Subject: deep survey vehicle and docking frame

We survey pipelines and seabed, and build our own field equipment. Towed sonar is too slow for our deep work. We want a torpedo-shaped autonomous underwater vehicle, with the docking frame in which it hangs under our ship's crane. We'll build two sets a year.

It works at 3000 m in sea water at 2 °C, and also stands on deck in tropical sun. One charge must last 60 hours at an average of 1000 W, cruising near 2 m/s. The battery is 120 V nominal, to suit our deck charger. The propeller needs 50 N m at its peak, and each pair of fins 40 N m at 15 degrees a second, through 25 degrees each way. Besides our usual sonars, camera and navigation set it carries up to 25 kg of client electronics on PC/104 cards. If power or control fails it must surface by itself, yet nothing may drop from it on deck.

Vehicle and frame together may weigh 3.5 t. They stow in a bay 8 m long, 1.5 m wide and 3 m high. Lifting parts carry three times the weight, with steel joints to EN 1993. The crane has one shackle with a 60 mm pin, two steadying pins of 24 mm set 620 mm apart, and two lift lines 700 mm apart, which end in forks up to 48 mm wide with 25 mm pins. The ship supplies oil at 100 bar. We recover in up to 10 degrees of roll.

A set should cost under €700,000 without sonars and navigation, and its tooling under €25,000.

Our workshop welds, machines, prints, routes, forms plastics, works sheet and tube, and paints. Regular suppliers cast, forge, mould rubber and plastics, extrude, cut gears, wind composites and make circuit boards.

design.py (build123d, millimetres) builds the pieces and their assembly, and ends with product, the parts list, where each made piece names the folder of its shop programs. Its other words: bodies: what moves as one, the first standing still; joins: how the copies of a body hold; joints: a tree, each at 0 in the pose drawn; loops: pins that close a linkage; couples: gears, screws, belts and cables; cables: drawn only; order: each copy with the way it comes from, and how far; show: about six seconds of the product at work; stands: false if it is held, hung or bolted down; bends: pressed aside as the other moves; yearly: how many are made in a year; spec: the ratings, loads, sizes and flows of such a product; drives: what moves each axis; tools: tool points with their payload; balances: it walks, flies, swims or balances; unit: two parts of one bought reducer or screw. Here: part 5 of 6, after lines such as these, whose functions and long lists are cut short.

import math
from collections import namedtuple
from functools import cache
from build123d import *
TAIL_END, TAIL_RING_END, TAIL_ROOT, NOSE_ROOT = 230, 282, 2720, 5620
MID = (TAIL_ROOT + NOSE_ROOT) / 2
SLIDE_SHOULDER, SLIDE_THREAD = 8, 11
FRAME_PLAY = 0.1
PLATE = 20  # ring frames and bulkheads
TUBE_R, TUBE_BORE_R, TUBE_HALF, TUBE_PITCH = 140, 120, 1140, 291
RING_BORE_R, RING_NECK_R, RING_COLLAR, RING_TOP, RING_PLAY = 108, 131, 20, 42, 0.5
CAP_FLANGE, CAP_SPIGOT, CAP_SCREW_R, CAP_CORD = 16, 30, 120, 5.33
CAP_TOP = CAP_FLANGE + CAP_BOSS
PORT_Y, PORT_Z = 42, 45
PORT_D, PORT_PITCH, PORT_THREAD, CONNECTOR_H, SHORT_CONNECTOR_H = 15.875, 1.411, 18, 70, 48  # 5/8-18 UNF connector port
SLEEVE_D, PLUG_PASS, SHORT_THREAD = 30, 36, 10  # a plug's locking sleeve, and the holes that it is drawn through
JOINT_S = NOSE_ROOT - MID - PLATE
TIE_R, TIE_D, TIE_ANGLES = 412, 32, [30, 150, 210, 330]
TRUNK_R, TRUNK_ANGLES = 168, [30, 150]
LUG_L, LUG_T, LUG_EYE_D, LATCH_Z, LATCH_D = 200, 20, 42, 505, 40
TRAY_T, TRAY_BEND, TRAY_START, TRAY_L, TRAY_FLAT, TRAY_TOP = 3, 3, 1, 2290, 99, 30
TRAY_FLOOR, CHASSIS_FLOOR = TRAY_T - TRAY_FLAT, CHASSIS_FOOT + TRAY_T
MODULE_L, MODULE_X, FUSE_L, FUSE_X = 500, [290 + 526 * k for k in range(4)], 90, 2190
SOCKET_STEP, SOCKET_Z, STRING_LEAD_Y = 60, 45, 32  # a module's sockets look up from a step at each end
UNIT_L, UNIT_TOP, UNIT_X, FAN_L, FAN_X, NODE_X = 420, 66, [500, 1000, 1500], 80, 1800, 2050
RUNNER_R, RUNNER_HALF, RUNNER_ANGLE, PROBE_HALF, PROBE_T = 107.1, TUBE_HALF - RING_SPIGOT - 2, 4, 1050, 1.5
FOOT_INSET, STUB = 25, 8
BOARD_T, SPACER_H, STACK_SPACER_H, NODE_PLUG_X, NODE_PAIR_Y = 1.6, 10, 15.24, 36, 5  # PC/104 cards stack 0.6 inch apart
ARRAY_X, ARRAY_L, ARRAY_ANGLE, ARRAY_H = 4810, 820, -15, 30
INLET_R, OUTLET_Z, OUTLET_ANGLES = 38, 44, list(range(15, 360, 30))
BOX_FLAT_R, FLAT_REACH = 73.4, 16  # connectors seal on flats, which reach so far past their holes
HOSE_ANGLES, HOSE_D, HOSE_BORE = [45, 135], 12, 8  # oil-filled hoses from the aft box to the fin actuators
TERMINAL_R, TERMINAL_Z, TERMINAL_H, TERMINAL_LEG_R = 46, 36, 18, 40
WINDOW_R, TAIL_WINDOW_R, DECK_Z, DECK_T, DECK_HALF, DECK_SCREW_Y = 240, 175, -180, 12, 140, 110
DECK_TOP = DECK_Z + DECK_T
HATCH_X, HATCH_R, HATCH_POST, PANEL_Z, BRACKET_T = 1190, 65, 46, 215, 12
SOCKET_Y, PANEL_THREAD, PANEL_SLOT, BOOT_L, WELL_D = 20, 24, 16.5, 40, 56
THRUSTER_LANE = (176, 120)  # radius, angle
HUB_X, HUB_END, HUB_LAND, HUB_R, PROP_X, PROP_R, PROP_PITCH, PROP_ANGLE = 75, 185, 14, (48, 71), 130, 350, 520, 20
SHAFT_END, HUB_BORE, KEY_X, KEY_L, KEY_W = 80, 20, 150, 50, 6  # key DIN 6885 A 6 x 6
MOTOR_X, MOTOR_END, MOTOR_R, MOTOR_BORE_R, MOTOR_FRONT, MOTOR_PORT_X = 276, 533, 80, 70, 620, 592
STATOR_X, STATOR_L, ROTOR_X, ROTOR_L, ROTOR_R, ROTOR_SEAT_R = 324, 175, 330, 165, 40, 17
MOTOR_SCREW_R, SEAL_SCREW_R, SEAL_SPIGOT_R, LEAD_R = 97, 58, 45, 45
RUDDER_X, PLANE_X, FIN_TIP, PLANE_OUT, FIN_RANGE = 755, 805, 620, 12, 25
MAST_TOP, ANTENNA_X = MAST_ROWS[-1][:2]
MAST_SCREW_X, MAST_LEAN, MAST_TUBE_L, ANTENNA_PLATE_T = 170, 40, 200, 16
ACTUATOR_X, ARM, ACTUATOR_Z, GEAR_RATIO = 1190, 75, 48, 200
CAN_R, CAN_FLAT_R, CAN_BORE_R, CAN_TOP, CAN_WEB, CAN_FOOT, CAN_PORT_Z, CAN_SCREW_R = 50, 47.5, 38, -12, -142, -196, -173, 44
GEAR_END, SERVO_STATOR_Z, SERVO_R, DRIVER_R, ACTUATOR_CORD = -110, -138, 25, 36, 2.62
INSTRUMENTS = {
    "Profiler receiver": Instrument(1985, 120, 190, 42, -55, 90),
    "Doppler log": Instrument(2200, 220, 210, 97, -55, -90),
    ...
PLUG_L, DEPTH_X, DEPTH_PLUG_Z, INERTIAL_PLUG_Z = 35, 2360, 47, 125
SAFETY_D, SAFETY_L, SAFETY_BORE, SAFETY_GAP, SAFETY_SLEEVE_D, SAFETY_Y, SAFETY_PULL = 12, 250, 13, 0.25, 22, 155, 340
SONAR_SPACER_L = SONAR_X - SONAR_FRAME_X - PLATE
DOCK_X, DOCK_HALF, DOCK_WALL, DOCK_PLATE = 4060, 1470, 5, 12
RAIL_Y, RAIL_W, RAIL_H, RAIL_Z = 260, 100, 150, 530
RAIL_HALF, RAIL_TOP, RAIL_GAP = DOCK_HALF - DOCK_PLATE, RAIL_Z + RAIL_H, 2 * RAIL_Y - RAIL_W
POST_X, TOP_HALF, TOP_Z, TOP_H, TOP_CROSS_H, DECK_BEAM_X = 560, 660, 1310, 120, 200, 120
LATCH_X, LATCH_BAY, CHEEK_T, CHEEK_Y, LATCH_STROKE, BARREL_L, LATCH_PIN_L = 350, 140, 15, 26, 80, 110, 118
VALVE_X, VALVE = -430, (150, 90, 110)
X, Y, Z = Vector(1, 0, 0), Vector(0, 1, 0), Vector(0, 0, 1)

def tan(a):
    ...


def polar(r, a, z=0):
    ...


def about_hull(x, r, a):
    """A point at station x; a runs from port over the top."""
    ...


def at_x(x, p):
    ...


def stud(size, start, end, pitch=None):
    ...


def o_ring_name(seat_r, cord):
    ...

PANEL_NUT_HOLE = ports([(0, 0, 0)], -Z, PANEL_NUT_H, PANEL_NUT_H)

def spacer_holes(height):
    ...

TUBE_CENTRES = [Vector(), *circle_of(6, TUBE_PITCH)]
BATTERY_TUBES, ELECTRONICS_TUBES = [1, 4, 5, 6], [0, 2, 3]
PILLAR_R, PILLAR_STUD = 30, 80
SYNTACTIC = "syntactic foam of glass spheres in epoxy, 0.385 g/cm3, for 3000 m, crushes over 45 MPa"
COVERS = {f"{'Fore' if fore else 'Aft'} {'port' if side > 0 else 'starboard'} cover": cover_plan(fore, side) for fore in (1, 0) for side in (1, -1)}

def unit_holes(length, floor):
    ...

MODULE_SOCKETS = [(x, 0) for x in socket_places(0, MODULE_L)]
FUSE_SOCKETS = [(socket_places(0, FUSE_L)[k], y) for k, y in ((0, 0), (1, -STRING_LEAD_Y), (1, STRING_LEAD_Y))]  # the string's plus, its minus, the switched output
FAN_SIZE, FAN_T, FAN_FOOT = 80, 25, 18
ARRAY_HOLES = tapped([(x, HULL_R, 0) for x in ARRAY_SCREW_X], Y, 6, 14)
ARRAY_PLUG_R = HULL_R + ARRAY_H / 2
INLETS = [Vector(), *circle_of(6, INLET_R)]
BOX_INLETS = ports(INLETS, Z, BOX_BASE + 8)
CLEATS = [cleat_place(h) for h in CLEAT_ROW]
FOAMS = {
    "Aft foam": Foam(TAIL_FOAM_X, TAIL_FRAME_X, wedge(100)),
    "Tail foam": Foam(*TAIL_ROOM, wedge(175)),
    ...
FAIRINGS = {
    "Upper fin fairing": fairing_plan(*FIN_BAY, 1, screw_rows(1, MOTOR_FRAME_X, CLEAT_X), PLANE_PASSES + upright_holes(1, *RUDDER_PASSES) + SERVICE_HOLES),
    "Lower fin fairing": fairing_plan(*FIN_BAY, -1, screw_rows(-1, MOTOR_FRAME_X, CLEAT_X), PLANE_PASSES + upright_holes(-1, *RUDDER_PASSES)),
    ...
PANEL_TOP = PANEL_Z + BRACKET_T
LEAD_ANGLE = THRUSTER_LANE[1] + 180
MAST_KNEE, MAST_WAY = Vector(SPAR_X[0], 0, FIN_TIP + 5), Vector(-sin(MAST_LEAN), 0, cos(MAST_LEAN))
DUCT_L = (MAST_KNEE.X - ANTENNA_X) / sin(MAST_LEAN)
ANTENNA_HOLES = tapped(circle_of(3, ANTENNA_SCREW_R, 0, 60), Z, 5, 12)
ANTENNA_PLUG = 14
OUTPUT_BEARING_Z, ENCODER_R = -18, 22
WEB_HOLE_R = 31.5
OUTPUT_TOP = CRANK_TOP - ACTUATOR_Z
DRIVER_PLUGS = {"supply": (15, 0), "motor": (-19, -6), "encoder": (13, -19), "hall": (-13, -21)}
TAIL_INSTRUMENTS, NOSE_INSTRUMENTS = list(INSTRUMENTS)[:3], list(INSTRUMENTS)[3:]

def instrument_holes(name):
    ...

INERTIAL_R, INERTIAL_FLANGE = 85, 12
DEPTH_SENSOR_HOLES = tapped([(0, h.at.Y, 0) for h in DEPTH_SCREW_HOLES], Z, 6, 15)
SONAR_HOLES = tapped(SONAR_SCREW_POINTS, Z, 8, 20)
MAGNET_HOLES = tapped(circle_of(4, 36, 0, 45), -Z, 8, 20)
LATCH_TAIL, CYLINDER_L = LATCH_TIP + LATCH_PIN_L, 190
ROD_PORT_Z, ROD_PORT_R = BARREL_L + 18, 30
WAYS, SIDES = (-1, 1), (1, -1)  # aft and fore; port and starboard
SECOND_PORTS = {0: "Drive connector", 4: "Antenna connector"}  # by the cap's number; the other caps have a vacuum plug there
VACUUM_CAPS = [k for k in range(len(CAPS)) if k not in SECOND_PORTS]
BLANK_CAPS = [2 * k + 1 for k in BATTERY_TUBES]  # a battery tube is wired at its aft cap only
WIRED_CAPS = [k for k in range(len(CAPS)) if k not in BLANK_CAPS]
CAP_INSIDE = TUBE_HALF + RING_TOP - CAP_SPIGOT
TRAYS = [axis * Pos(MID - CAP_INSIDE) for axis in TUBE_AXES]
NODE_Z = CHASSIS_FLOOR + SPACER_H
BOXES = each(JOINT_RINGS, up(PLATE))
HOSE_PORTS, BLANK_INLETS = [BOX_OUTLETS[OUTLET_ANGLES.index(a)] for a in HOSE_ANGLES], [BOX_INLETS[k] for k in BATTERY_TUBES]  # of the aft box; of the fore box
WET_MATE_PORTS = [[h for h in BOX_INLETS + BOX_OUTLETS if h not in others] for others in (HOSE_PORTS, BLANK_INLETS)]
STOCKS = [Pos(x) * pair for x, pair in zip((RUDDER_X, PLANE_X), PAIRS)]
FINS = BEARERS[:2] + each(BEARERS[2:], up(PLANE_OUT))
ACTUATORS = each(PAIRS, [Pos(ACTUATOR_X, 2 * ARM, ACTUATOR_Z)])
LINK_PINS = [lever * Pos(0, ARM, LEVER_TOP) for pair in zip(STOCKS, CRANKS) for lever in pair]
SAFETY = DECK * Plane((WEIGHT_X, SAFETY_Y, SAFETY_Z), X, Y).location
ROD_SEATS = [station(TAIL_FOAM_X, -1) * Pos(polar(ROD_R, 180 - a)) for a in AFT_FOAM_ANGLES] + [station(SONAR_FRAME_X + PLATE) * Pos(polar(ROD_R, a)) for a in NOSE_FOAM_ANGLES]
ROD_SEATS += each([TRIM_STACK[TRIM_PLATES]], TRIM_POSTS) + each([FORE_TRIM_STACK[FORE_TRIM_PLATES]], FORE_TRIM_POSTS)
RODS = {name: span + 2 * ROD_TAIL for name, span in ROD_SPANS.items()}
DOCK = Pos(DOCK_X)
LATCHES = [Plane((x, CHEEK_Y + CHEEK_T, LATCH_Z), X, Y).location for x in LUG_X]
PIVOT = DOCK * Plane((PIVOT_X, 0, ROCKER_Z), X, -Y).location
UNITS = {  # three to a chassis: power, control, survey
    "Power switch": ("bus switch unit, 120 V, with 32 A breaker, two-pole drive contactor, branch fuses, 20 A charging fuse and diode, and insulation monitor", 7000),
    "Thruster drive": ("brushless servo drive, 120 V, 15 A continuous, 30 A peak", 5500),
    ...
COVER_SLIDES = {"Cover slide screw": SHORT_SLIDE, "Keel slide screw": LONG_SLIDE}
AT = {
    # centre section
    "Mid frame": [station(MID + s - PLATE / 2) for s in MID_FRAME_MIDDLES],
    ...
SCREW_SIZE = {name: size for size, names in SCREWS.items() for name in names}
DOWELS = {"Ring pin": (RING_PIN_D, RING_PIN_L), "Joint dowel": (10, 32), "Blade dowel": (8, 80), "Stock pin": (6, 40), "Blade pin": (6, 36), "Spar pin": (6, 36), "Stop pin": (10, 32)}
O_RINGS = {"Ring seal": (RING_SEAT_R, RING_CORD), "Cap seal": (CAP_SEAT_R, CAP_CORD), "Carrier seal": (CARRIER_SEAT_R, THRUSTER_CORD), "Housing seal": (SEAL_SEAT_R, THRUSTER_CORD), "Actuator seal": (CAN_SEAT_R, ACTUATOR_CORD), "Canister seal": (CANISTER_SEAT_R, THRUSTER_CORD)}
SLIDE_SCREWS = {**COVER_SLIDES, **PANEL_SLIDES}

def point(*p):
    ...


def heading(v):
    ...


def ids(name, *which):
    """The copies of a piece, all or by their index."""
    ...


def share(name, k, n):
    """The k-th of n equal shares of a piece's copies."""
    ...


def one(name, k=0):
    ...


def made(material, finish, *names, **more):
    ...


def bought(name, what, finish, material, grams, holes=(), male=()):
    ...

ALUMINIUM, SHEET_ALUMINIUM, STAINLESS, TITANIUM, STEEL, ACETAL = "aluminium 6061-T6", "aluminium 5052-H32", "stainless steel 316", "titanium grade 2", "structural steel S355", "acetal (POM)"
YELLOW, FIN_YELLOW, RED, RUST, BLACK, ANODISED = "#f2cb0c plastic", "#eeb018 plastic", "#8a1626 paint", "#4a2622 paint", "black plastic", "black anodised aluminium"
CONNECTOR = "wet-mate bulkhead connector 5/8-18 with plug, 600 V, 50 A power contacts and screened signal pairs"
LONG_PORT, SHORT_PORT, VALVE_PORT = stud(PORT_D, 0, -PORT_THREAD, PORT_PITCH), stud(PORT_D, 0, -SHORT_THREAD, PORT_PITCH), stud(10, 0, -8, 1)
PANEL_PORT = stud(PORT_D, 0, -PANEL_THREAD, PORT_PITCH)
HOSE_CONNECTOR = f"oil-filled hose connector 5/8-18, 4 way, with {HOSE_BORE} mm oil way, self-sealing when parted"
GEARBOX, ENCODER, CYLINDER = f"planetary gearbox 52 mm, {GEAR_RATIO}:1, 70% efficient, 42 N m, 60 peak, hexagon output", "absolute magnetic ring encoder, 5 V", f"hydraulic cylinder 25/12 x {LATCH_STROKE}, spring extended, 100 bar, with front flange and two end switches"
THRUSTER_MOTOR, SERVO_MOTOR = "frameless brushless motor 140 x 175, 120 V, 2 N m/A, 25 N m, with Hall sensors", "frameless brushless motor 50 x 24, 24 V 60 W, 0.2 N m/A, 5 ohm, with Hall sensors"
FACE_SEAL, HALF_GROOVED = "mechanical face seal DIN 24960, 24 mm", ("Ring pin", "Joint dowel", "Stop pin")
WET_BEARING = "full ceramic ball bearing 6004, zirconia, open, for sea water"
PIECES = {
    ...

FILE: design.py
    **made("mild steel S235", "zinc steel", "Drop weight", "Trim weight", "Fore trim weight"),
    **made("phosphor bronze", "bronze", "Latch barrel", "Pivot bush"),
    **made(STEEL, RED, "Rail", "Cross member", "Post", "Top rail", "Top cross member", "Deck beam", "Top end plate", "Brace", "Dock deck", "Saddle plate", "Saddle shoe", "Horn", "Stay", "Guide", "Column", "Latch cheek", "Lug guide", "Pivot cheek", "Accumulator bracket", "Valve pad"),
    **made(STEEL, RUST, "Rocker", "Pivot boss", "Eye pad", "Crane eye"),
    **made(STEEL, "#26262c paint", "Strut"),
    **made("foam", "#e8e2cf plastic", "Core foam", "Filler foam", "Side foam", "Spine foam", *FOAMS, grade=SYNTACTIC),
    **{name: {"bought": size, "finish": "stainless steel", "material": STAINLESS} for name, size in SCREW_SIZE.items()},
    **{name: bought(name, f"grooved pin ISO {8741 if name in HALF_GROOVED else 8740} {d}x{length}", "stainless steel", STAINLESS, round(d * d * length / 160))[name] for name, (d, length) in DOWELS.items()},
    **{name: {"bought": f"ROD M10x{length}", "finish": "stainless steel", "material": STAINLESS} for name, length in RODS.items()},
    **{name: {"bought": o_ring_name(*sizes), "material": "rubber NBR"} for name, sizes in O_RINGS.items()},
    **{name: bought(name, f"low-head shoulder screw M6 x {SLIDE_THREAD}, shoulder {SLIDE_SHOULDER} x {skin + FRAME_PLAY:g}, head {head}", "stainless steel", STAINLESS, round(4 + head * head / 95), male=stud(6, -skin - FRAME_PLAY, -skin - FRAME_PLAY - SLIDE_THREAD))[name] for name, (skin, _, head) in SLIDE_SCREWS.items()},
    "Pillar stud": {"bought": f"ROD M16x{PILLAR_STUD}", "finish": "stainless steel", "material": STAINLESS},
    **bought("Wet bearing inner", WET_BEARING, "white ceramic", "ceramic", 16),
    **bought("Wet bearing outer", WET_BEARING, "white ceramic", "ceramic", 36),
    **{f"{name} bearing {side}": {"bought": f"BEARING {number}", "material": "stainless steel 420"} for name, number in (("Thrust", 6205), ("Shaft", 6004), ("Output", 6002)) for side in ("inner", "outer")},
    "Rod nut": {"bought": "ISO7040 M10", "material": STAINLESS},
    "Rod washer": {"bought": "ISO7089 M10", "material": STAINLESS},
    "Mast insert": {"bought": "INSERT M5x10", "material": STAINLESS},
    **{name: bought(name, CONNECTOR, "stainless steel", STAINLESS, 220, male=LONG_PORT)[name] for name in ("Cap connector", "Drive connector", "Thruster connector", "Canister connector", "Box connector")},
    **bought("Antenna connector", "wet-mate coaxial bulkhead connector 5/8-18 with plug, 50 ohm, to 2 GHz", "stainless steel", STAINLESS, 200, male=LONG_PORT),
    **bought("Hose connector", f"{HOSE_CONNECTOR}, long thread", "stainless steel", STAINLESS, 200, male=LONG_PORT),
    **bought("Actuator connector", HOSE_CONNECTOR, "stainless steel", STAINLESS, 200, male=SHORT_PORT),
    **bought("Blanking plug", "blanking plug 5/8-18 with O-ring, 3000 m", "stainless steel", STAINLESS, 38, male=SHORT_PORT),
    **bought("Panel nut", "thin hexagon nut 5/8-18 UNF", "stainless steel", STAINLESS, 23, PANEL_NUT_HOLE),
    **bought("Safety pin", f"detent pin {SAFETY_D} x {SAFETY_L} with shoulder and pull ring", "stainless steel", STAINLESS, 295),
    **bought("Isolating plug", "wet-mate panel connector 5/8-18, moulded on its cable, with shorting plug and pull handle", "red plastic", STAINLESS, 200, male=PANEL_PORT),
    **bought("Charging socket", "wet-mate panel connector 5/8-18, moulded on its cable, with dummy plug, 600 V 25 A", "stainless steel", STAINLESS, 200, male=PANEL_PORT),
    **bought("Vacuum plug", "relief valve with vacuum port 5/8-18, 0.7 bar, 3000 m", "stainless steel", STAINLESS, 35, male=SHORT_PORT),
    **bought("Fill plug", "self-sealing oil valve 5/8-18 for vacuum filling, with cap", "stainless steel", STAINLESS, 35, male=SHORT_PORT),
    **bought("Box valve", "self-sealing oil fill and bleed valve M10x1, with cap", "stainless steel", STAINLESS, 22, male=VALVE_PORT),
    **bought("Grease nipple", "grease nipple DIN 71412 A M10x1", "stainless steel", STAINLESS, 10, male=VALVE_PORT),
    **bought("Leak probe", "self-adhesive water leak sensing strip 2100 long", "#d98a2b plastic", "PET", 60),
    **bought("Canister probe", "self-adhesive water leak probe", "#d98a2b plastic", "PET", 3),
    **bought("Chassis fan", "fan 80 x 25 on a foot, 24 V 3 W", BLACK, "PBT-GF30", 160, unit_holes(FAN_L, CHASSIS_FLOOR)),
    **bought("Canister fan", "fan 60 x 15 on a foot, 24 V 2 W", BLACK, "PBT-GF30", 50),
    **{name: bought(name, f"hexagon spacer M3 x {h}, male and female", "brass", "brass C360", round(0.2 * h), spacer_holes(h), stud(3, 0, -6))[name] for name, h in (("Node spacer", SPACER_H), ("Driver spacer", SPACER_H), ("Card spacer", STACK_SPACER_H))},
    **bought("Battery module", "lithium-ion battery module 29.6 V 130 Ah with protection, cell monitor and thermistor", "#2f5f9e plastic", "PC V0", 25500, unit_holes(MODULE_L, TRAY_FLOOR)),
    **bought("Fuse unit", "battery string controller with a 12 A fuse and a contactor pole in both lines, leak input and RS-485, 150 V", "grey plastic", "PC V0", 2500, unit_holes(FUSE_L, TRAY_FLOOR)),
    **{name: bought(name, what, "aluminium", ALUMINIUM, grams, unit_holes(UNIT_L, CHASSIS_FLOOR))[name] for name, (what, grams) in UNITS.items()},
    **bought("Sidescan array", "dual-frequency sidescan sonar array, 3000 m", "#c9ccd0 plastic", "PA6-GF30", 6500, ARRAY_HOLES),
    **bought("Terminal block", "terminal block, 72 way, 300 V 25 A, with two 63 A bus bars", "grey plastic", "PA6 V0", 260),
    **bought("Diaphragm", "rolling diaphragm 110 x 90", "black rubber", "rubber NBR", 30),
    **bought("Anode", "zinc disc anode 72 x 20", "zinc", "zinc", 500),
    **bought("Thruster stator", THRUSTER_MOTOR, "copper", "electrical steel M270-35A", 11500),
    **bought("Thruster rotor", THRUSTER_MOTOR, "steel", "electrical steel M270-35A", 5100),
    **bought("Seal seat", FACE_SEAL, "white ceramic", "ceramic", 25),
    **bought("Seal head", FACE_SEAL, "stainless steel", STAINLESS, 90),
    **bought("Key", f"parallel key DIN 6885 A {KEY_W}x{KEY_W}x{KEY_L}", "stainless steel", STAINLESS, 14),
    **bought("Lock washer", "wedge lock washer pair DIN 25201 M10", "stainless steel", STAINLESS, 2),
    "Circlip": {"bought": "circlip DIN 471 25x1.2", "finish": "blackened steel", "material": "spring steel", "grams": 2, "flexible": True},
    **bought("Antenna", "active satellite and radio antenna with coaxial socket, pressure proof", "white plastic", "PC", 900, ANTENNA_HOLES),
    **bought("Gearbox", GEARBOX, "steel", "steel C45", 850),
    **bought("Gearbox output", GEARBOX, "stainless steel", "stainless steel 420", 140),
    **bought("Gearbox input", GEARBOX, "steel", "steel C45", 30),
    **bought("Servo stator", SERVO_MOTOR, "copper", "electrical steel M270-35A", 190),
    **bought("Servo rotor", SERVO_MOTOR, "steel", "electrical steel M270-35A", 60),
    **bought("Encoder head", ENCODER, "black plastic", "PBT-GF30", 10),
    **bought("Encoder ring", ENCODER, "steel", "stainless steel 430", 10),
    **bought("Lip seal", "shaft seal 15x26x7", "black rubber", "rubber NBR", 4),
    **bought("Link bush", "flanged polymer plain bearing 8x10x10", "#d9c36a plastic", ACETAL, 1),
    **bought("Link pin", "shoulder screw ISO 7379 8x10, M6", "stainless steel", STAINLESS, 11, male=stud(6, 0, -11)),
    **bought("Profiler receiver", "sub-bottom profiler hydrophone, 3000 m", "black rubber", ALUMINIUM, 4500, instrument_holes("Profiler receiver")),
    **bought("Doppler log", "Doppler velocity log 300 kHz, 3000 m, 24 V 10 W", "titanium", TITANIUM, 16000, instrument_holes("Doppler log")),
    **bought("Profiler source", "sub-bottom profiler transducer 2 to 16 kHz, 3000 m", "black rubber", ALUMINIUM, 24000, instrument_holes("Profiler source")),
    **bought("Multibeam head", "multibeam sonar head 200 kHz, 3000 m", "#b8352c plastic", TITANIUM, 25000, instrument_holes("Multibeam head")),
    **bought("Camera", "video camera, 3000 m, 24 V 6 W", "titanium", TITANIUM, 2600, instrument_holes("Camera")),
    **bought("Lamp", "subsea lamp, 3000 m, 48 V 50 W", ANODISED, ALUMINIUM, 1300, instrument_holes("Lamp")),
    **bought("Inertial unit", "inertial navigation unit, 3000 m, 24 V 15 W", "titanium", TITANIUM, 14000),
    **bought("Depth sensor", "depth and sound speed sensor, 24 V 1 W", "titanium", TITANIUM, 1200, DEPTH_SENSOR_HOLES),
    **bought("Transducer", "acoustic transducer for modem or transponder, 3000 m", "black rubber", TITANIUM, 1100),
    **bought("Strobe", "recovery strobe and radio beacon with its own cells, 3000 m", "#c2662e plastic", ALUMINIUM, 450),
    **bought("Forward sonar", "forward-looking multibeam sonar, 130 x 20 deg, 3000 m, 24 V 25 W", "black rubber", ALUMINIUM, 6500, SONAR_HOLES),
    **bought("Release magnet", "potted holding electromagnet 100 x 70, 24 V 8 W, 2000 N, 500 N across 1 mm", "zinc steel", "mild steel S235", 3600, MAGNET_HOLES),
    **bought("Computer card", "PC/104 computer with flash disk, 24 V 20 W", "green plastic", "FR4", 180),
    **bought("Video card", "PC/104 video encoder with logging disk, 24 V 10 W", "green plastic", "FR4", 240),
    **bought("Latch cylinder", CYLINDER, "black paint", "steel C45", 1150),
    **bought("Latch rod", CYLINDER, "chrome", "stainless steel 420", 150, male=stud(10, LATCH_TAIL, LATCH_TAIL - 15)),
    **bought("Buffer", "rubber buffer 100 x 150 with M12 stud", "black rubber", "rubber NR", 1300, male=stud(12, 0, -DOCK_PLATE)),
    **bought("Accumulator", "piston accumulator 5 litre, 210 bar", "white paint", "steel C45", 24000),
    **bought("Valve block", "hydraulic valve block with load-holding valves and switch inputs", "blackened steel", "steel C45", 9000),
}


def fin_bodies(k, name):
    pair = lambda *names: [c for n in names for c in share(n, k, 2)]
    title = name.capitalize()
    return {
        name: [one(f"{title} stock"), one("Link pin", 2 * k), *pair("Fin blade", "Blade pin", "Tiller", "Stock collar", "Stock pin")],
        f"{name} link": [one(f"{title} link"), *pair("Link bush")],
        f"{name} crank": [one("Link pin", 2 * k + 1), *pair("Crank", "Crank screw", "Gearbox output", "Output bearing inner", "Encoder ring")],
        f"{name} motor": pair("Servo rotor", "Gearbox input"),
    }


def every(*names):
    return [c for name in names for c in ids(name)]


DOCK_NAMES = list(AT)[list(AT).index("Rail") :]
ROCKER_NAMES = ("Rocker", "Pivot boss", "Pivot bush", "Strut", "Eye pad", "Crane eye")
FIN_PAIRS, FIN_AXES, LATCH_NAMES = ["rudder", "plane"], [Z, Y], ["aft latch", "fore latch"]
BODIES = {
    "hull": [],
    "propeller": every("Propeller shaft", "Hub", "Spinner", "Lock washer", "Spinner screw", "Key", "Circlip", "Thruster rotor", "Seal head", "Thrust bearing inner", "Wet bearing inner", "Shaft bearing inner", "Propeller blade", "Blade dowel"),
    **fin_bodies(0, "rudder"),
    **fin_bodies(1, "plane"),
    "safety pin": ids("Safety pin"),
    "weight": ids("Drop weight"),
    "dock": every(*(n for n in DOCK_NAMES if n not in ("Latch pin", "Latch rod", *ROCKER_NAMES))),
    **{name: [one("Latch pin", k), one("Latch rod", k)] for k, name in enumerate(LATCH_NAMES)},
    "rocker": every(*ROCKER_NAMES),
}


def joint(name, kind, on, at, axis, **more):
    return {"name": name, "type": kind, "on": on, "moves": name, "at": point(at), "axis": heading(axis), **more}


JOINTS = [
    joint("propeller", "hinge", "hull", (PROP_X, 0, 0), X),
    *(
        j
        for k, (name, axis) in enumerate(zip(FIN_PAIRS, FIN_AXES))
        for j in (
            joint(name, "hinge", "hull", STOCKS[k].position, axis, range=[-FIN_RANGE, FIN_RANGE]),
            joint(f"{name} link", "hinge", name, LINK_PINS[2 * k].position, axis),
            joint(f"{name} crank", "hinge", "hull", ACTUATORS[k].position, axis),
            joint(f"{name} motor", "hinge", "hull", (ACTUATORS[k] * Pos(0, 0, SERVO_STATOR_Z + 12)).position, axis),
        )
    ),
    joint("safety pin", "slide", "hull", SAFETY.position, Y, range=[0, SAFETY_PULL], comes_out=True),
    # With the pin out, the weight falls free when the magnet's current stops; its range ends where it has left the hull.
    joint("weight", "slide", "hull", AT["Drop weight"][0].position, -Z, range=[0, 220], comes_out=True, after={"safety pin": SAFETY_PULL}, holds_by=[one("Release magnet"), one("Drop weight")]),
    joint("dock", "slide", "hull", (DOCK_X, 0, LATCH_Z), Z, range=[0, 750], comes_out=True, after={name: LATCH_STROKE for name in LATCH_NAMES}, holds_by=[one("Latch pin"), one("Lifting lug")]),  # both pins hold it, each in its lug
    *(joint(name, "slide", "dock", place.position, Y, range=[0, LATCH_STROKE]) for name, place in zip(LATCH_NAMES, LATCHES)),
    joint("rocker", "hinge", "dock", PIVOT.position, Y, range=[-4, 4], holds_by="load"),
]


def pairs(how, a, b, *which):
    """Joins copies of a to those of b: evenly, or by the indices of b."""
    first, second = ids(a), ids(b)
    which = which or [k * len(second) // len(first) for k in range(len(first))]
    return [[c, second[k], how] for c, k in zip(first, which)]


def crossed(how, a, b):
    return [[c, d, how] for c in a for d in b]


JOINS = [
    *(j for name in ("Tube ring", "Tray runner", "Leak probe") for j in pairs("glue", name, "Pressure tube")),
    *pairs("glue", "Canister probe", "Canister end"),
    *pairs("press", "Ring pin", "Tube ring"),
    *pairs("press", "Joint dowel", "Joint ring"),
    # The frames are TIG welded in a jig.
    *crossed("weld", ids("Tail stringer"), every("Motor frame", "Actuator frame", "Tail frame", "Tail root")),
    *crossed("weld", ids("Nose stringer"), every("Nose root", "Nose frame", "Sonar frame", "Tip plate")),
    *pairs("weld", "Tail stringer", "Tail web", 0, 1, 1, 0),
    *crossed("weld", ids("Tail web"), ids("Tail frame")),
    *crossed("weld", every("Actuator bracket", "Service panel", "Fairing cleat"), ids("Actuator frame")),
    *pairs("weld", "Pin sleeve", "Weight guide"),
    *crossed("weld", ids("Shelf"), every("Nose root", "Nose frame")),
    *pairs("glue", "Thruster stator", "Motor tube"),
    *pairs("glue", "Thruster rotor", "Propeller shaft"),
    *pairs("glue", "Tail ring", "Seal housing"),
    *pairs("press", "Seal seat", "Seal housing"),  # it grips by a rubber cup, and the head's spring holds it on its shoulder
    *pairs("snap", "Circlip", "Propeller shaft"),
    *crossed("press", every("Thrust bearing inner", "Wet bearing inner", "Shaft bearing inner"), ids("Propeller shaft")),
    *pairs("press", "Seal head", "Propeller shaft"),  # its bellows grip the shaft, and its collar has set screws
    *pairs("press", "Blade dowel", "Hub"),
    *pairs("press", "Mast insert", "Mast"),  # knurled, and set hot
    [*ids("Mast tube"), "weld"],
    [one("Mast tube", 1), one("Mast"), "glue"],
    *([c, bearer, "press"] for c, bearer in zip(ids("Stock bush"), every("Rudder bearer", "Plane bearer"))),
    *([c, stock, "press"] for k, stock in enumerate(every("Rudder stock", "Plane stock")) for c in share("Stock pin", k, 2) + share("Blade pin", k, 2)),
    *pairs("press", "Spar pin", "Fin spar", 1, 3, 5, 7),
    *pairs("glue", "Servo stator", "Actuator can"),
    *pairs("glue", "Servo rotor", "Gearbox input"),
    *pairs("glue", "Encoder head", "Actuator lid"),
    *pairs("glue", "Encoder ring", "Gearbox output"),
    *pairs("press", "Output bearing inner", "Gearbox output"),
    *pairs("press", "Lip seal", "Actuator lid"),
    *pairs("press", "Stop pin", "Actuator bracket"),
    *([c, name, "press"] for k, name in enumerate(every("Rudder link", "Plane link")) for c in share("Link bush", k, 2)),
    *([c, one(name, k), "glue"] for k in range(2) for c, name in zip(share("Clamp liner", k, 2), ("Canister saddle", "Canister clamp"))),
    # The docking frame is MAG welded.
    *crossed("weld", every("Cross member", "Horn", "Saddle plate"), ids("Rail")),
    *(j for name in ("Post", "Brace") for j in pairs("weld", name, "Rail", 0, 1, 0, 1)),
    *pairs("weld", "Post", "Top rail", 0, 1, 0, 1),
    *crossed("weld", every("Top cross member", "Deck beam", "Top end plate", "Dock deck"), ids("Top rail")),
    *pairs("weld", "Brace", "Top end plate"),
    *pairs("weld", "Saddle shoe", "Saddle plate"),
    *pairs("glue", "Saddle pad", "Saddle shoe"),
    *pairs("weld", "Stay", "Rail"),
    *pairs("weld", "Stay", "Guide"),
    *crossed("weld", ids("Horn"), ids("Guide")),
    *(j for k in range(2) for j in crossed("weld", [one("Column", k), *share("Latch cheek", k, 2)], share("Cross member", k, 2)[:2])),
    *crossed("weld", every("Column", "Deck beam", "Pivot cheek", "Accumulator bracket"), ids("Dock deck")),
    [one("Valve pad"), one("Rail", 1), "weld"],
    [one("Valve pad", 1), one("Top rail"), "weld"],
    *pairs("weld", "Lug guide", "Cross member", 1, 0, 3, 4),
    *crossed("weld", every("Rocker", "Crane eye"), ids("Eye pad")),
    *crossed("weld", every("Pivot boss", "Strut"), ids("Rocker")),
    *pairs("press", "Pivot bush", "Pivot boss"),
]


# ---------------------------------------------------------------- order of assembly
def axis_of(copy, local=Z):
    name, _, number = copy.rpartition("-")
    place = AT[name][int(number) - 1]
    return (place * Pos(local)).position - place.position


def first(copy):
    return [{"put": [copy]}]


def put(copies, way, travel):
    return [{"put": [copies] if isinstance(copies, str) else copies, "from": heading(way), "travel": travel}]


def in_turn(copies, way, travel):
    return [step for c in copies for step in put(c, way, travel)]


def moved(copy, *moves):
    return [{"put": [copy], "path": [[round(v * m.length, 2) for v in heading(m)] for m in moves]}]

def along_own(copies, travel=0, local=Z):
    """Each comes along its own axis; those that come the same way go in together."""
    lots = {}
    for c in copies:
        lots.setdefault(tuple(round(v, 4) + 0 for v in axis_of(c, local)), []).append(c)
    reach = travel or int(SCREW_SIZE[copies[0].rpartition("-")[0]].rpartition("x")[2]) + 10
    return [step for way, lot in lots.items() for step in put(lot, way, reach)]


def stretched(copies):
    return [{"put": [c], "in_place": "opened"} for c in copies]


def group(name, *steps):
    return [{"group": name, "steps": [step for some in steps for step in some]}]


def tube_steps(k):
    steps = first(one("Pressure tube", k)) + put([*share("Tray runner", k, 7), one("Leak probe", k)], X, 2300)
    for n in (2 * k, 2 * k + 1):
        steps += group(f"ring {n + 1}", first(one("Tube ring", n)), stretched(ids("Ring seal", n)), along_own(ids("Ring pin", n), 20)) + put(f"@ring {n + 1}", axis_of(one("Tube ring", n)), 70)
    return group(f"tube {k + 1}", steps) + put(f"@tube {k + 1}", X, 2500)


def cap_steps(k):
    second = one(SECOND_PORTS[k]) if k in SECOND_PORTS else one("Vacuum plug", VACUUM_CAPS.index(k))
    main = one("Blanking plug", BLANK_CAPS.index(k)) if k in BLANK_CAPS else one("Cap connector", WIRED_CAPS.index(k))
    return first(one("Tube cap", k)) + stretched(share("Cap seal", k, 14)) + put([main, second], axis_of(one("Tube cap", k)), 30)


def tube_contents(k):
    if k in BATTERY_TUBES:
        n = BATTERY_TUBES.index(k)
        tray_copy, load, feet_screws, board = one("Battery tray", n), [one("Fuse unit", n), *share("Battery module", n, 4)], share("Module screw", n, 4), []
    else:
        n = ELECTRONICS_TUBES.index(k)
        tray_copy, load, feet_screws = one("Chassis", n), every(*list(UNITS)[3 * n : 3 * n + 3]) + ids("Chassis fan", n), share("Unit screw", n, 3)
        board = put(share("Node spacer", n, 3), Z, 50) + put(one("Node board", n), Z, 40) + along_own(share("Node screw", n, 3))
    steps = cap_steps(2 * k) + put(one("Tray block", k), X, 30) + along_own(share("Block screw", k, 7)) + put(tray_copy, X, 50) + along_own(share("Tray screw", k, 7))
    steps += put(load, Z, 160) + along_own(feet_screws) + board
    return group(f"insert {k + 1}", steps) + put(f"@insert {k + 1}", -X, 2600) + group(f"cap {k + 1}", cap_steps(2 * k + 1)) + put(f"@cap {k + 1}", X, 300)


def compensator_steps(k, way):
    return [*(step for name in ("Diaphragm", "Compensator piston", "Compensator spring", "Compensator cap") for step in put(one(name, k), way, 110)), *along_own(share("Compensator screw", k, 3))]


def joint_ring_steps(k):
    way = WAYS[k] * X
    box = first(one("Joint ring", k)) + put(share("Joint dowel", k, 2), way, 30) + put(one("Junction box", k), way, 30) + along_own(share("Box screw", k, 2))
    connectors, aft_count = ids("Box connector"), len(WET_MATE_PORTS[0])
    fittings = connectors[aft_count:] + ids("Blanking plug")[len(BLANK_CAPS) :] if k else connectors[:aft_count] + ids("Hose connector")
    box += along_own(share("Box valve", k, 2), 40) + along_own(fittings, 40)
    box += put(one("Terminal block", k), way, 70) + along_own(share("Terminal screw", k, 2)) + compensator_steps(k, way)
    if way.X > 0:
        box += put(ids("Fore trim rod"), -X, 20) + in_turn(ids("Fore trim weight"), -X, 150) + put(ids("Rod washer", 11, 12), -X, 70) + put(ids("Rod nut", 11, 12), -X, 70)
    return group(f"joint {k + 1}", box) + put(f"@joint {k + 1}", way, 60) + along_own(share("Pillar screw", k, 2))


def bearing(name, k):
    return [one(f"{name} bearing inner", k), one(f"{name} bearing outer", k)]


THRUSTER_STEPS = group(
    "thruster",
    first(one("Aft carrier")),
    stretched(ids("Carrier seal", 0)),
    group("shaft", first(one("Propeller shaft")), put(bearing("Thrust", 1), -X, 260), put(bearing("Thrust", 0), -X, 260), put(one("Circlip"), -X, 220)),
    put("@shaft", -X, 300),
    put(one("Thruster rotor"), X, 220),
    put(bearing("Shaft", 0), X, 30),
    put(one("Seal head"), -X, 220),
    group("seal housing", first(one("Seal housing")), stretched(ids("Housing seal")), put(one("Seal seat"), X, 80)),
    put("@seal housing", -X, 230),
    along_own(ids("Seal housing screw"), 110),
    put(bearing("Wet", 0), -X, 150),
    group("stator", first(one("Motor tube")), put(one("Thruster stator"), X, 230)),
    put("@stator", X, 270),
    group("front carrier", first(one("Front carrier")), stretched(ids("Carrier seal", 1)), along_own(ids("Thruster connector"), 30)),
    put("@front carrier", X, 50),
    along_own(ids("Motor tube screw")),
    compensator_steps(2, X),
)


def actuator_steps(k):
    way, name = FIN_AXES[k], FIN_PAIRS[k]
    mine = lambda piece: share(piece, k, 2)
    gear = group(f"{name} gearbox", [{"put": mine("Gearbox") + mine("Gearbox output") + mine("Gearbox input")}], put(mine("Servo rotor"), -way, 40), put(mine("Encoder ring") + mine("Encoder head"), way, 80), put(bearing("Output", k), way, 70))
    can = group(f"{name} can", first(one("Actuator can", k)), put(mine("Servo stator"), way, 150), put(mine("Actuator connector"), X, 30), put(mine("Driver spacer"), -way, 80), put(mine("Fin driver"), -way, 70), along_own(mine("Driver screw"), 70))
    cover = group(f"{name} cover", first(one("Actuator cover", k)), stretched(mine("Actuator seal")[1:]), put(one("Fill plug", k + 1), -way, 20))
    steps = first(one("Actuator lid", k)) + stretched(mine("Actuator seal")[:1]) + in_turn(mine("Lip seal"), -way, 50) + gear + put(f"@{name} gearbox", -way, 90) + along_own(mine("Gearbox screw"), 130)
    steps += can + put(f"@{name} can", -way, 150) + along_own(mine("Lid screw")) + cover + put(f"@{name} cover", -way, 30) + along_own(mine("Actuator cover screw"))
    way_in = put(f"@{name} actuator", -Z, 450) if k == 0 else moved(f"@{name} actuator", -Y * (OUTPUT_TOP + 0.5), -Z * 300)
    return group(f"{name} actuator", steps) + way_in + along_own(mine("Mount screw")) + put(mine("Stop pin"), way, 40) + put(mine("Crank"), way, 30) + along_own(mine("Crank screw"))


def stock_steps(k):
    way, name = FIN_AXES[k], FIN_PAIRS[k]
    mine = lambda piece: share(piece, k, 2)
    ways_in = [(Y * 50, Z * 350), (Y * 50, -Z * 350)] if k == 0 else [(-Z * 420,)] * 2
    steps = moved(one("Tiller", k), *ways_in[0]) + moved(one("Stock collar", k), *ways_in[1]) + put(one(f"{name.capitalize()} stock"), way, 900)
    steps += [step for c, moves in zip(mine("Stock pin"), ways_in) for step in moved(c, X * 45, *moves)]
    steps += group(f"{name} link", first(one(f"{name.capitalize()} link")), put(mine("Link bush"), -way, 20))
    return steps + moved(f"@{name} link", way * 2, X * 2200) + put(mine("Link pin"), way, 25)


def foam_steps(*names):
    return [step for name in names for c in ids(name) for step in along_own([c], 450)]


def fairing_steps(names, fixed, *slides):
    return [step for name in names for step in put(one(name), FAIRINGS[name].side * Z, 500)] + along_own(fixed) + along_own(every(*slides), 26)


TAIL_STEPS = group(
    "tail",
    first(one("Tail stringer")),
    put(every("Motor frame", "Actuator frame", "Tail frame", "Tail root"), -about_hull(0, 1, TIE_ANGLES[0]), 280),
    along_own(ids("Tail stringer", 1, 2, 3), 280, Y),
    *(moved(c, -s * Y * 40, Z * 650) for c, s in zip(ids("Tail web"), SIDES)),
    *(moved(c, X * 5, way * 400) for c, way in zip(every("Actuator bracket", "Service panel"), (Y, -Z, Z))),
    along_own(ids("Fairing cleat"), 50),
    *(group(f"bearer {k + 1}", first(c), along_own(ids("Stock bush", k), 60)) + put(f"@bearer {k + 1}", axis_of(c), 250) for k, c in enumerate(every("Rudder bearer", "Plane bearer"))),
    along_own(ids("Bearer screw")),
    *(actuator_steps(k) + stock_steps(k) for k in (1, 0)),
    along_own(ids("Fin spar"), 100),
    along_own(ids("Spar screw"), 30),
    THRUSTER_STEPS,
    put("@thruster", -X, 220),
    along_own(ids("Motor screw")),
    put(one("Tail ring"), -X, 220),
    along_own(ids("Fill plug", 0), 150),
    *(put(c, way * Y, 60) for c, way in zip(every("Isolating plug", "Charging socket"), WAYS)),
    put(ids("Panel nut"), -Z, 60),
    put(one("Anode"), X, 30),
    along_own(ids("Anode screw", 0)),
    put(ids("Trim rod"), X, 20),
    in_turn(ids("Trim weight"), X, 260),
    put(ids("Rod washer", 9, 10), X, 170),
    put(ids("Rod nut", 9, 10), X, 170),
    foam_steps("Aft foam"),
    put(ids("Aft rod"), X, 1400),
    moved(one("Tail deck"), Z, X * 900),
    along_own(share("Deck screw", 0, 2)),
    put(every(*TAIL_INSTRUMENTS), -Z, 300),
    put(every("Inertial unit", "Depth sensor"), Z, 600),
    along_own(ids("Instrument screw", *range(8))),
    along_own(ids("Inertial screw")),
    along_own(ids("Foot screw")),
    foam_steps("Tail foam"),
    put(ids("Tail rod"), X, 1400),
    *(moved(one(name, k), -X * 20, at_x(0, seat.position) * 0.8) for name in ("Rod washer", "Rod nut") for k, seat in enumerate(ROD_SEATS[:6])),
)
CANISTER_STEPS = group(
    "canister",
    first(one("Canister end")),
    stretched(share("Canister seal", 0, 2)),
    put(one("Canister connector"), -X, 30),
    *(put(share("Card spacer", k, 4), X, 20) + put(c, X, 20) for k, c in enumerate(every("Computer card", "Video card"))),
    along_own(ids("Card screw")),
    put(every("Canister fan", "Canister probe"), X, 80),
    along_own(ids("Fan screw"), 80),
    put(one("Canister tube"), X, 200),
    group("canister lid", first(one("Canister end", 1)), stretched(share("Canister seal", 1, 2)), put(ids("Vacuum plug")[-1], X, 20)),
    put("@canister lid", X, 40),
    along_own(ids("Canister screw")),
)
NOSE_STEPS = group(
    "nose",
    first(one("Nose stringer")),
    put(every("Nose root", "Nose frame", "Sonar frame", "Tip plate"), -about_hull(0, 1, TIE_ANGLES[0]), 280),
    along_own(ids("Nose stringer", 1, 2, 3), 280, Y),
    put(ids("Shelf"), Z, 250),
    moved(one("Forward sonar"), -X * (SONAR_SPACER_L - 1), Z * 400),
    put(one("Sonar spacer"), Z, 400),
    along_own(ids("Sonar screw")),
    put(one("Anode", 1), X, 30),
    along_own(ids("Anode screw", 1)),
    moved(one("Nose deck"), Z, -X * 950),
    along_own(share("Deck screw", 1, 2)),
    put(every(*NOSE_INSTRUMENTS, "Release magnet"), -Z, 300),
    group("weight guide", first(one("Weight guide")), put(one("Pin sleeve"), Y, 20)),
    put("@weight guide", -Z, 300),
    along_own(ids("Instrument screw", *range(8, 24))),
    along_own(ids("Guide screw")),
    *(group(f"{name} {k + 1}", first(one(f"Canister {name}", k)), put(one("Clamp liner", 2 * k + n), Z * (1 - 2 * n), 120)) for k in range(2) for n, name in enumerate(("saddle", "clamp"))),
    put(["@saddle 1", "@saddle 2"], Z, 650),
    CANISTER_STEPS,
    moved("@canister", Z * 100, -X * 900),
    put(["@clamp 1", "@clamp 2"], Z, 550),
    along_own(ids("Clamp screw")),
    put(every("Transducer", "Strobe"), Z, 200),
    along_own(ids("Transducer screw"), 200),
    along_own(ids("Strobe screw")),
    foam_steps(*list(FOAMS)[2:]),
    put(ids("Nose rod"), -X, 950),
    put(ids("Rod washer", 6, 7, 8), X, 25),
    put(ids("Rod nut", 6, 7, 8), X, 25),
)
DOCK_STEPS = group(
    "dock",
    first(one("Rail")),
    put(ids("Horn"), -Z, 320),
    put(one("Rail", 1), Z, 320),
    put(ids("Cross member"), Z, 200),
    put(every("Latch cheek", "Lug guide"), -Z, 250),
    along_own(ids("Saddle plate"), 40),
    put(ids("Saddle shoe"), -Z, 150),
    *(put(one("Stay", k), s * Y, 60) + along_own(ids("Guide", k), 700, -Y) for k, s in enumerate(SIDES)),
    put(every("Post", "Column"), Z, 200),
    put(ids("Top rail"), Z, 150),
    along_own(ids("Valve pad"), 100),
    put(every("Top cross member", "Deck beam"), Z, 250),
    along_own(ids("Top end plate"), 40),
    put(ids("Brace"), Z, 700),
    put(one("Dock deck"), Z, 40),
    put(every("Pivot cheek", "Accumulator bracket"), Z, 100),
    put(ids("Saddle pad"), -Z, 150),
    put(ids("Buffer"), Z, 40),
    group("rocker", first(one("Rocker")), put(one("Pivot boss"), -Y, 130), in_turn(every("Eye pad", "Crane eye", "Strut"), Z, 30), along_own(ids("Pivot bush"), 60)),
    put("@rocker", Z, 200),
    put(one("Pivot pin"), -Y, 200),
    put(one("Grease nipple"), -Y, 20),
    put(one("Pivot keeper"), Y, 30),
    along_own(ids("Keeper screw")),
    put(one("Accumulator"), -X, 1200),
    along_own(ids("Accumulator screw")),
    along_own(ids("Valve block"), 150),
    along_own(ids("Valve screw")),
)
COVER_NAMES, FAIRING_NAMES = list(COVERS), list(FAIRINGS)
ORDER = [
    *first(one("Mid frame")),
    *put(one("Mid frame", 1), X, 30),
    *(step for k in range(7) for step in tube_steps(k)),
    *put(share("Core foam", 0, 3) + share("Filler foam", 0, 3), X, 1650),
    *in_turn(ids("Mid frame", 2, 3), X, 850),
    *along_own([c for name in ("Core foam", "Filler foam") for k in (1, 2) for c in share(name, k, 3)], 850),
    *along_own(every("Side foam", "Spine foam"), 200, X),
    *put(ids("Tie bar"), X, 2400),
    *group("spine", first(one("Spine")), put(ids("Lifting lug"), Z, 30), along_own(ids("Lug screw"))),
    *put("@spine", Z, 120),
    *put(one("Keel"), -Z, 120),
    *along_own(ids("Spine screw"), 90),
    *along_own(ids("Bulkhead"), 40),
    *along_own(ids("Pillar stud"), 70),
    *along_own(ids("Pillar"), 70),
    *along_own(ids("Anode")[2:], 30),
    *along_own(ids("Anode screw")[2:]),
    *(step for k in range(7) for step in tube_contents(k)),
    *along_own(ids("Cap screw")),
    *joint_ring_steps(0),
    *joint_ring_steps(1),
    *TAIL_STEPS,
    *put("@tail", -X, 200),
    *NOSE_STEPS,
    *put("@nose", X, 200),
    *(step for c, place in zip(ids("Joint screw"), AT["Joint screw"]) for step in moved(c, axis_of(c) * 45, at_x(0, place.position) * 0.25)),
    *(step for k, s in enumerate(SIDES) for step in group(f"array {k + 1}", first(one(COVER_NAMES[k])), along_own(ids("Sidescan array", k), 60, Y), along_own(share("Array screw", k, 2))) + put(f"@array {k + 1}", s * Y, 500)),
    *along_own(every(*COVER_NAMES[2:], "Aft band", "Band"), 500, Y),
    *along_own(every("Cover screw", "Band screw")),
    *along_own(every(*COVER_SLIDES), 26),
    *fairing_steps(FAIRING_NAMES[:2], ids("Fairing screw")[: len(CLEATS)], "Fin slide screw"),
    *along_own(every("Mast fin", "Fixed fin"), 200),
    *along_own(ids("Spar pin"), 45),
    *along_own(ids("Fin blade"), 450),
    *along_own(ids("Blade pin"), 45),
    *group("mast", first(one("Mast tube")), put(one("Mast tube", 1), Z, 20), put(one("Mast"), MAST_WAY, 250), put(ids("Mast insert"), Z, 20)),
    *put("@mast", Z, 220),
    *along_own(ids("Mast screw"), 150),
    *group("antenna", first(one("Antenna plate")), put(one("Antenna"), Z, 20), along_own(ids("Antenna screw"))),
    *put("@antenna", Z, 20),
    *along_own(ids("Antenna plate screw")),
    *fairing_steps(FAIRING_NAMES[2:], ids("Fairing screw")[len(CLEATS) :], "Tail slide screw", "Nose slide screw"),
    *put(one("Hatch"), Z, 120),
    *along_own(ids("Hatch screw"), 130),
    *in_turn(every("Nose cap", "Nose guard"), X, 40),
    *along_own(ids("Guard screw")),
    *along_own(ids("Key"), 20, X),
    *group("propeller", first(one("Hub")), along_own(ids("Propeller blade"), 60), along_own(ids("Blade dowel"), 100)),
    *put("@propeller", -X, 150),
    *put(one("Spinner"), -X, 20),
    *put(one("Lock washer"), -X, 50),
    *along_own(ids("Spinner screw"), 120),
    *put(one("Drop weight"), -Z, 220),  # on a jack, until the pin is in
    *put(one("Safety pin"), Y, SAFETY_PULL),
    *DOCK_STEPS,
    *put("@dock", Z, 750),
    *(step for k in range(2) for step in group(f"latch {k + 1}", [{"put": [one("Latch cylinder", k), one("Latch rod", k)]}], put(one("Latch pin", k), -Y, 30), put(one("Latch barrel", k), -Y, 220)) + put(f"@latch {k + 1}", Y, 500)),
    *along_own(ids("Latch screw")),
]


# ---------------------------------------------------------------- harness
def run(d, *points, body="hull", finish="black rubber"):
    """A cable from corner to corner, with bends of a little over three diameters."""
    points = [Vector(p) for p in points]
    ways = [(b - a).normalized() for a, b in zip(points, points[1:])]
    marks = [(points[0], ways[0])]
    for corner, a, b in zip(points[1:], ways, ways[1:]):
        lead = 3.3 * d * tan(a.get_angle(b) / 2)
        marks += [(corner - a * lead, a), (corner + b * lead, b)] if lead > 0.01 else []
    marks.append((points[-1], ways[-1]))
    return {"d": d, "finish": finish, "through": [[body, point(p), heading(way)] for p, way in marks]}


def within(place, *points):
    return [(place * Pos(Vector(p))).position for p in points]


def inlet(k, way):
    """From a tube's connector to its connector on the junction box."""
    tube, x = TUBE_CENTRES[k], lambda s: MID + way * s
    box = JOINT_S + PLATE - SHORT_CONNECTOR_H
    jog = (CAP_TIP + 25, box - 25) if k == 0 else ((CAP_TIP + box) / 2,) * 2
    start, end = (tube.X + PORT_Y, tube.Y + PORT_Z), (INLETS[k].X, INLETS[k].Y)
    return run(10, (x(CAP_TIP), *start), (x(jog[0]), *start), (x(jog[1]), *end), (x(box), *end))


def pigtails(box, holes, d):
    """In the oil, from the connectors in these holes to the terminal block."""
    reach = lambda h: TERMINAL_Z if h in BOX_INLETS else BOX_FLAT_R - TERMINAL_R
    return [run(d, *within(box, h.at + h.way * PORT_THREAD, h.at + h.way * reach(h)), finish="grey rubber") for h in holes]


AFT_BOX, FORE_BOX = TAIL_ROOT - OUTLET_Z, NOSE_ROOT + OUTLET_Z
CAP_TIP, OUTLET_LANE, HOSE_LANE = TUBE_HALF + RING_TOP + CAP_TOP + CONNECTOR_H, 150, 163
AFT_PORT = PORT_THREAD - CAP_TOP - CAP_SPIGOT  # along a tray
FORE_PORT = 2 * CAP_INSIDE - AFT_PORT


def outlet(x, angle, r=OUTLET_LANE):
    return [about_hull(x, BOX_FLAT_R + SHORT_CONNECTOR_H, angle), about_hull(x, r, angle)]


def tail_lane(angle, y, z, r=OUTLET_LANE):
    """From the aft box over the inertial unit into the core of the foam."""
    return [*outlet(AFT_BOX, angle, r), about_hull(2520, r, angle), (2380, y, z)]


def to_plug(name, lane):
    plan = INSTRUMENTS[name]
    return [Vector(plan.x, 0, DECK_Z) + polar(r, plan.plug_angle, plan.plug_z) for r in (lane, plan.d / 2 - 2 + PLUG_L)]


def trunk(angle, channel):
    marks = lambda box, way: [*outlet(box, angle), about_hull(box - way * 140, OUTLET_LANE, angle), about_hull(box - way * 250, TRUNK_R, channel)]
    return run(8, *marks(AFT_BOX, -1), *marks(FORE_BOX, 1)[::-1])


def probe_lead(k, *end):
    """From the leak probe round the fore end of the tray."""
    x, floor, under, beyond = CAP_INSIDE + PROBE_HALF, PROBE_T - TUBE_BORE_R + 1.5, -TRAY_FLAT - 4, TRAY_L + 7
    return run(3, *within(TRAYS[k], (x, 0, floor), (x + 20, 0, floor), (x + 45, NODE_PAIR_Y, under), (beyond, NODE_PAIR_Y, under), (beyond, NODE_PAIR_Y, -20), *end), finish="grey rubber")


def battery_chain(k):
    """Jumpers arch from module to module. Both ends of the string go to the fuse unit, and only its switched output leaves the tube."""
    cells = [(x + dx, y) for x in MODULE_X for dx, y in MODULE_SOCKETS]
    plus, minus, out = ((FUSE_X + dx, y) for dx, y in FUSE_SOCKETS)
    arch = SOCKET_Z + 49
    rise = lambda x, y: [(x, y, SOCKET_Z + STUB), (x, y, arch)]
    jumpers = [rise(*a) + rise(*b)[::-1] for a, b in zip(cells[1::2], [*cells[2::2], plus])]
    back = [*rise(*cells[0]), (cells[0][0] + 90, minus[1], arch), *rise(*minus)[::-1]]
    output = [*rise(*out), (90, out[1], arch), (15, PORT_Y, PORT_Z), (AFT_PORT, PORT_Y, PORT_Z)]
    leads = [run(d, *within(TRAYS[k], *link), finish="orange rubber") for d, link in [*((6, link) for link in [*jumpers, back]), (8, output)]]
    return leads + [probe_lead(k, (FUSE_X + FUSE_L / 2, NODE_PAIR_Y, -20))]


def node_pad(way, y=0, lift=0):
    """On the node board's supply plug (way -1) or its output plug, whose pairs are coil, magnet and leak probe."""
    return (NODE_X + way * NODE_PLUG_X, y, NODE_Z + BOARD_T + lift)


def chassis_chain(k):
    """The harness runs from cap to cap through the units, with a branch to the node board and one to the fan."""
    stops = [AFT_PORT, *(x + s * (UNIT_L / 2 + STUB) for x in UNIT_X for s in WAYS), FORE_PORT]
    links = [[(x, PORT_Y, PORT_Z) for x in pair] for pair in zip(stops[::2], stops[1::2])]
    branch = [*((x, PORT_Y, PORT_Z - 7) for x in (stops[-2], FAN_X + 60)), node_pad(-1, lift=45), node_pad(-1)]
    fan = [(x, 6 - FAN_SIZE / 2, CHASSIS_FLOOR + FAN_FOOT + 6) for x in (FAN_X - FAN_T / 2, UNIT_X[-1] + UNIT_L / 2)]
    leads = [run(d, *within(TRAYS[k], *link), finish="grey rubber") for d, link in [*((8, link) for link in links), (4, branch), (3, fan)]]
    return leads + [probe_lead(k, (NODE_X + NODE_PLUG_X, NODE_PAIR_Y, -20), node_pad(1, NODE_PAIR_Y))]


def abort_leads(k):
    """From the node board to the contactor's coil in the power switch, and to the fore cap for the release magnet."""
    over = UNIT_TOP + 24
    coil = [node_pad(1, -NODE_PAIR_Y), *((x, -NODE_PAIR_Y, over) for x in (NODE_X + NODE_PLUG_X, UNIT_X[0])), (UNIT_X[0], -NODE_PAIR_Y, UNIT_TOP + STUB)]
    magnet = [node_pad(1), node_pad(1, lift=55), *((x, PORT_Y, PORT_Z - 5.5) for x in (FORE_PORT - 120, FORE_PORT))]
    return [run(3, *within(TRAYS[k], *lead), finish="red rubber") for lead in (coil, magnet)]


def unit_lead(k, d, x, finish):
    """From the second port of an aft cap, over the first unit, to the one at x."""
    return run(d, *within(TRAYS[k], (AFT_PORT, -PORT_Y, PORT_Z), (30, -PORT_Y, PORT_Z), (75, -30, 80), (x, -30, 95), (x, -30, UNIT_TOP)), finish=finish)


def actuator_leads(place):
    board, lane = CAN_WEB - SPACER_H - BOARD_T, WEB_HOLE_R - 1
    to_plug = lambda name, z: [(x, -y, level) for x, y in [DRIVER_PLUGS[name]] for level in (z, board)]
    supply = [(CAN_FLAT_R - SHORT_THREAD, 0, CAN_PORT_Z), *to_plug("supply", CAN_PORT_Z)]
    from_stator = lambda x, name, z: [(x, SERVO_R - 8, SERVO_STATOR_Z), (x, SERVO_R - 8, z), *to_plug(name, z)]
    phases, hall = from_stator(1.3, "motor", board - 22), from_stator(-1.8, "hall", board - 12)
    encoder = [(0, ENCODER_R - 5, OUTPUT_BEARING_Z - 6.5), (0, lane, OUTPUT_BEARING_Z - 6.5), (0, lane, board - 16), *to_plug("encoder", board - 16)]
    return [run(d, *within(place, *points), finish="grey rubber") for d, points in ((4, supply), (3, phases), (2, hall), (2, encoder))]


def hose(d, *points):
    return run(d, *within(DOCK, *points), body="dock")


def hanging(d, *points):
    """A hose that hangs in a smooth curve through these points."""
    points = within(DOCK, *points)
    ways = [b - a for a, b in zip(points[:1] + points, points[1:] + points[-1:])]
    return {"d": d, "finish": "black rubber", "through": [["dock", point(p), heading(way)] for p, way in zip(points, ways)]}


DRIVE_TIP, DRIVE_LANE = MID - CAP_TIP, about_hull(0, 165, 122)
ANTENNA_PORT, ANTENNA_LANE = Vector(0, TUBE_CENTRES[2].X - PORT_Y, TUBE_CENTRES[2].Y + PORT_Z), about_hull(0, OUTLET_LANE, 75)
MOTOR_LANE = about_hull(0, *THRUSTER_LANE)
ACTUATOR_TIPS = [within(place, (CAN_FLAT_R + SHORT_CONNECTOR_H, 0, CAN_PORT_Z))[0] for place in ACTUATORS]
MAST_DUCT = within(FINS[0], MAST_KNEE, MAST_KNEE + MAST_WAY * DUCT_L, (ANTENNA_X, 0, MAST_TOP + ANTENNA_PLATE_T - ANTENNA_PLUG))
FAN_OUT, BOOT_END = ACTUATOR_X + 154, PANEL_TOP - PANEL_THREAD - BOOT_L
VALVE_Z = RAIL_TOP + CHEEK_T + VALVE[2] / 2
CHARGE_Y, CHARGE_Z = RAIL_Y + RAIL_W / 2 + CHEEK_T + VALVE[2] / 2, TOP_Z - TOP_H / 2
SHIP_LOOP = [(-890, -850, 210), (-1135, -1000, 225), (-1345, -1150, 400), (-1560, -1300, 645), (-1710, -1450, 865)]
CYLINDER_END, ROD_PORT_Y = (CHEEK_Y + CHEEK_T + z for z in (BARREL_L + CYLINDER_L, ROD_PORT_Z))
LATCH_LINES = ((-40, -LATCH_X, -145), (40, LATCH_X, -170))  # place on the valve block, latch, lane
CARD_TOP = 4 * (STACK_SPACER_H + BOARD_T)

# Supply rails
#   120 V floating bus, 30 A at the peak: four strings of four modules, 62 kWh, each through its fuse unit (12 A) to the power switch (32 A breaker)
#     Plus and minus of a string both end in its fuse unit; one cable takes the switched pair, the coil loop and RS-485 from there to the aft cap and the aft box
#     The four fuses pass 48 A together; connectors (50 A), cables and bus bars (63 A) bear that
#     The charging socket (25 A) reaches the bus through a 20 A fuse and a diode in the power switch, so its pins are dead
#   48 V 8 A from the power converter: multibeam, sidescan, profiler, lamp
#   24 V 16 A from the power converter: computers, tracking canister (100 W), navigation, fin drivers, node boards, fans, magnet
# Drives
#   Thruster: 12.5 A rated, 25 A peak from the thruster drive; phases and Hall leads in one cable from the drive connector
#   Rudder and planes: 1.5 A rated, 2 A peak each from the fin driver in the can, which reads the ring encoder; 24 V, RS-485 and oil by one hose from the aft box,
#     which has a hose connector at both ends, so that the box's compensator keeps the can over the sea's pressure
#     0.2 N m/A x 2 A x 200 x 0.7 = 56 N m; at 15 degrees a second that takes 10.5 V + 2 A x 5 ohm = 20.5 V
#   Latches: oil to the rod side draws a pin; end switches report each pin home or drawn to the ship's crane, which hoists only on both
# Stop circuit
#   The isolating plug closes the coil loop of all four string contactors, each fed from its own string; pulled, it leaves bus, converter and all three drives dead
#   The power chassis's node board holds the release magnet (0.35 A) and the drive contactor, whose poles feed the thruster drive (120 V) and both fin drivers (24 V)
#     J2 pins 1 and 2 reach the coil (0.2 A) by a lead to the power switch; pins 3 and 4 reach the magnet by the fore cap and the fore box
#   A leak, a timeout, an acoustic command or a dead supply drops both, so that all drives stop and the vehicle rises; the strobe has its own cells
#   Out of the water the safety pin carries the weight, whatever the current does
#   Each of the eight dry housings has a leak probe, read by its node board, fuse unit or first card, which report by RS-485
# Every instrument has one cable to the junction box of its end; two trunks, power to port and data to starboard, join the boxes
# Every cable goes in with its plugs on: frames, bulkheads and foam have holes of 36 for sleeves of 30, and the service panel's sockets sit in open slots
# The antenna has a coaxial cable of its own from the radio unit, which passes no box; the aft box's spare connector has a dummy plug
# With a band off, the cables of nose or tail are unplugged through the joint ring's windows, and the section comes away whole
# Cables are tied to the frames every 300 and pass them in edge trim; ties and trim are not drawn
CABLES = [
    *(inlet(k // 2, WAYS[k % 2]) for k in WIRED_CAPS),
    *(cable for box, holes in zip(BOXES, WET_MATE_PORTS) for cable in pigtails(box, holes, 6)),
    *pigtails(BOXES[0], HOSE_PORTS, 4),
    *(cable for k in range(7) for cable in (battery_chain if k in BATTERY_TUBES else chassis_chain)(k)),
    *abort_leads(0),
    *(trunk(angle, channel) for angle, channel in zip((15, 165), TRUNK_ANGLES)),
    run(10, (DRIVE_TIP, -PORT_Y, PORT_Z), (DRIVE_TIP - 45, -PORT_Y, PORT_Z), at_x(DRIVE_TIP - 80, DRIVE_LANE), at_x(2520, DRIVE_LANE), (2380, -12, 56), (FAN_OUT, -12, 56), at_x(1200, MOTOR_LANE), at_x(MOTOR_PORT_X, MOTOR_LANE), about_hull(MOTOR_PORT_X, BOX_FLAT_R + SHORT_CONNECTOR_H, THRUSTER_LANE[1])),
    unit_lead(0, 8, UNIT_X[1], "orange rubber"),
    unit_lead(2, 6, UNIT_X[1], "grey rubber"),
    run(7, about_hull(MOTOR_PORT_X, BOX_FLAT_R - PORT_THREAD, THRUSTER_LANE[1]), about_hull(MOTOR_PORT_X, LEAD_R, LEAD_ANGLE), about_hull(STATOR_X + STATOR_L, LEAD_R, LEAD_ANGLE), finish="orange rubber"),
    *(run(HOSE_D, *tail_lane(angle, s * 55, 60, HOSE_LANE), (FAN_OUT, s * 55, 60), at_x(FAN_OUT, tip), tip, finish="#c8a24a rubber") for angle, s, tip in zip(HOSE_ANGLES, SIDES, ACTUATOR_TIPS)),
    *(cable for place in ACTUATORS for cable in actuator_leads(place)),
    run(6, at_x(DRIVE_TIP, ANTENNA_PORT), at_x(DRIVE_TIP - 30, ANTENNA_PORT), at_x(DRIVE_TIP - 110, ANTENNA_LANE), *tail_lane(75, 0, 82)[2:], (FAN_OUT, 0, 82), (1240, 0, 35), at_x(MAST_DUCT[0].X, Z * 35), *MAST_DUCT),
    run(8, *tail_lane(105, -SOCKET_Y, 80), (HATCH_X, -SOCKET_Y, 80), (HATCH_X, -SOCKET_Y, BOOT_END)),
    run(8, *outlet(AFT_BOX, 345), about_hull(2560, OUTLET_LANE, 345), (2380, 100, 80), (2100, SOCKET_Y, 70), (HATCH_X, SOCKET_Y, 70), (HATCH_X, SOCKET_Y, BOOT_END)),
    run(8, *outlet(AFT_BOX, 195, 155), (INSTRUMENTS["Doppler log"].x, -150, DECK_TOP + INERTIAL_PLUG_Z), (INSTRUMENTS["Doppler log"].x, -INERTIAL_R - PLUG_L, DECK_TOP + INERTIAL_PLUG_Z)),
    run(8, *outlet(AFT_BOX, 255, 156), about_hull(2540, 130, 255), (2470, 0, DECK_TOP + DEPTH_PLUG_Z), (DEPTH_X + 30 + PLUG_L, 0, DECK_TOP + DEPTH_PLUG_Z)),
    run(8, *outlet(AFT_BOX, 225, 226), (AFT_BOX, -180, -235), *to_plug("Doppler log", 180)),
    run(8, *outlet(AFT_BOX, 315, 226), (AFT_BOX, 175, -235), *to_plug("Profiler receiver", 175)),
    run(8, *outlet(AFT_BOX, 285), (2590, 195, -150), (2540, 195, -210), *to_plug("Profiler source", 195)),
    *(run(8, *outlet(FORE_BOX, a), about_hull(5475, OUTLET_LANE, a), about_hull(5475, ARRAY_PLUG_R + 6, a), about_hull(5400, ARRAY_PLUG_R - 3, a), about_hull(ARRAY_X + ARRAY_L / 2 + PLUG_L, ARRAY_PLUG_R - 3, a)) for a in (ARRAY_ANGLE, 180 - ARRAY_ANGLE)),
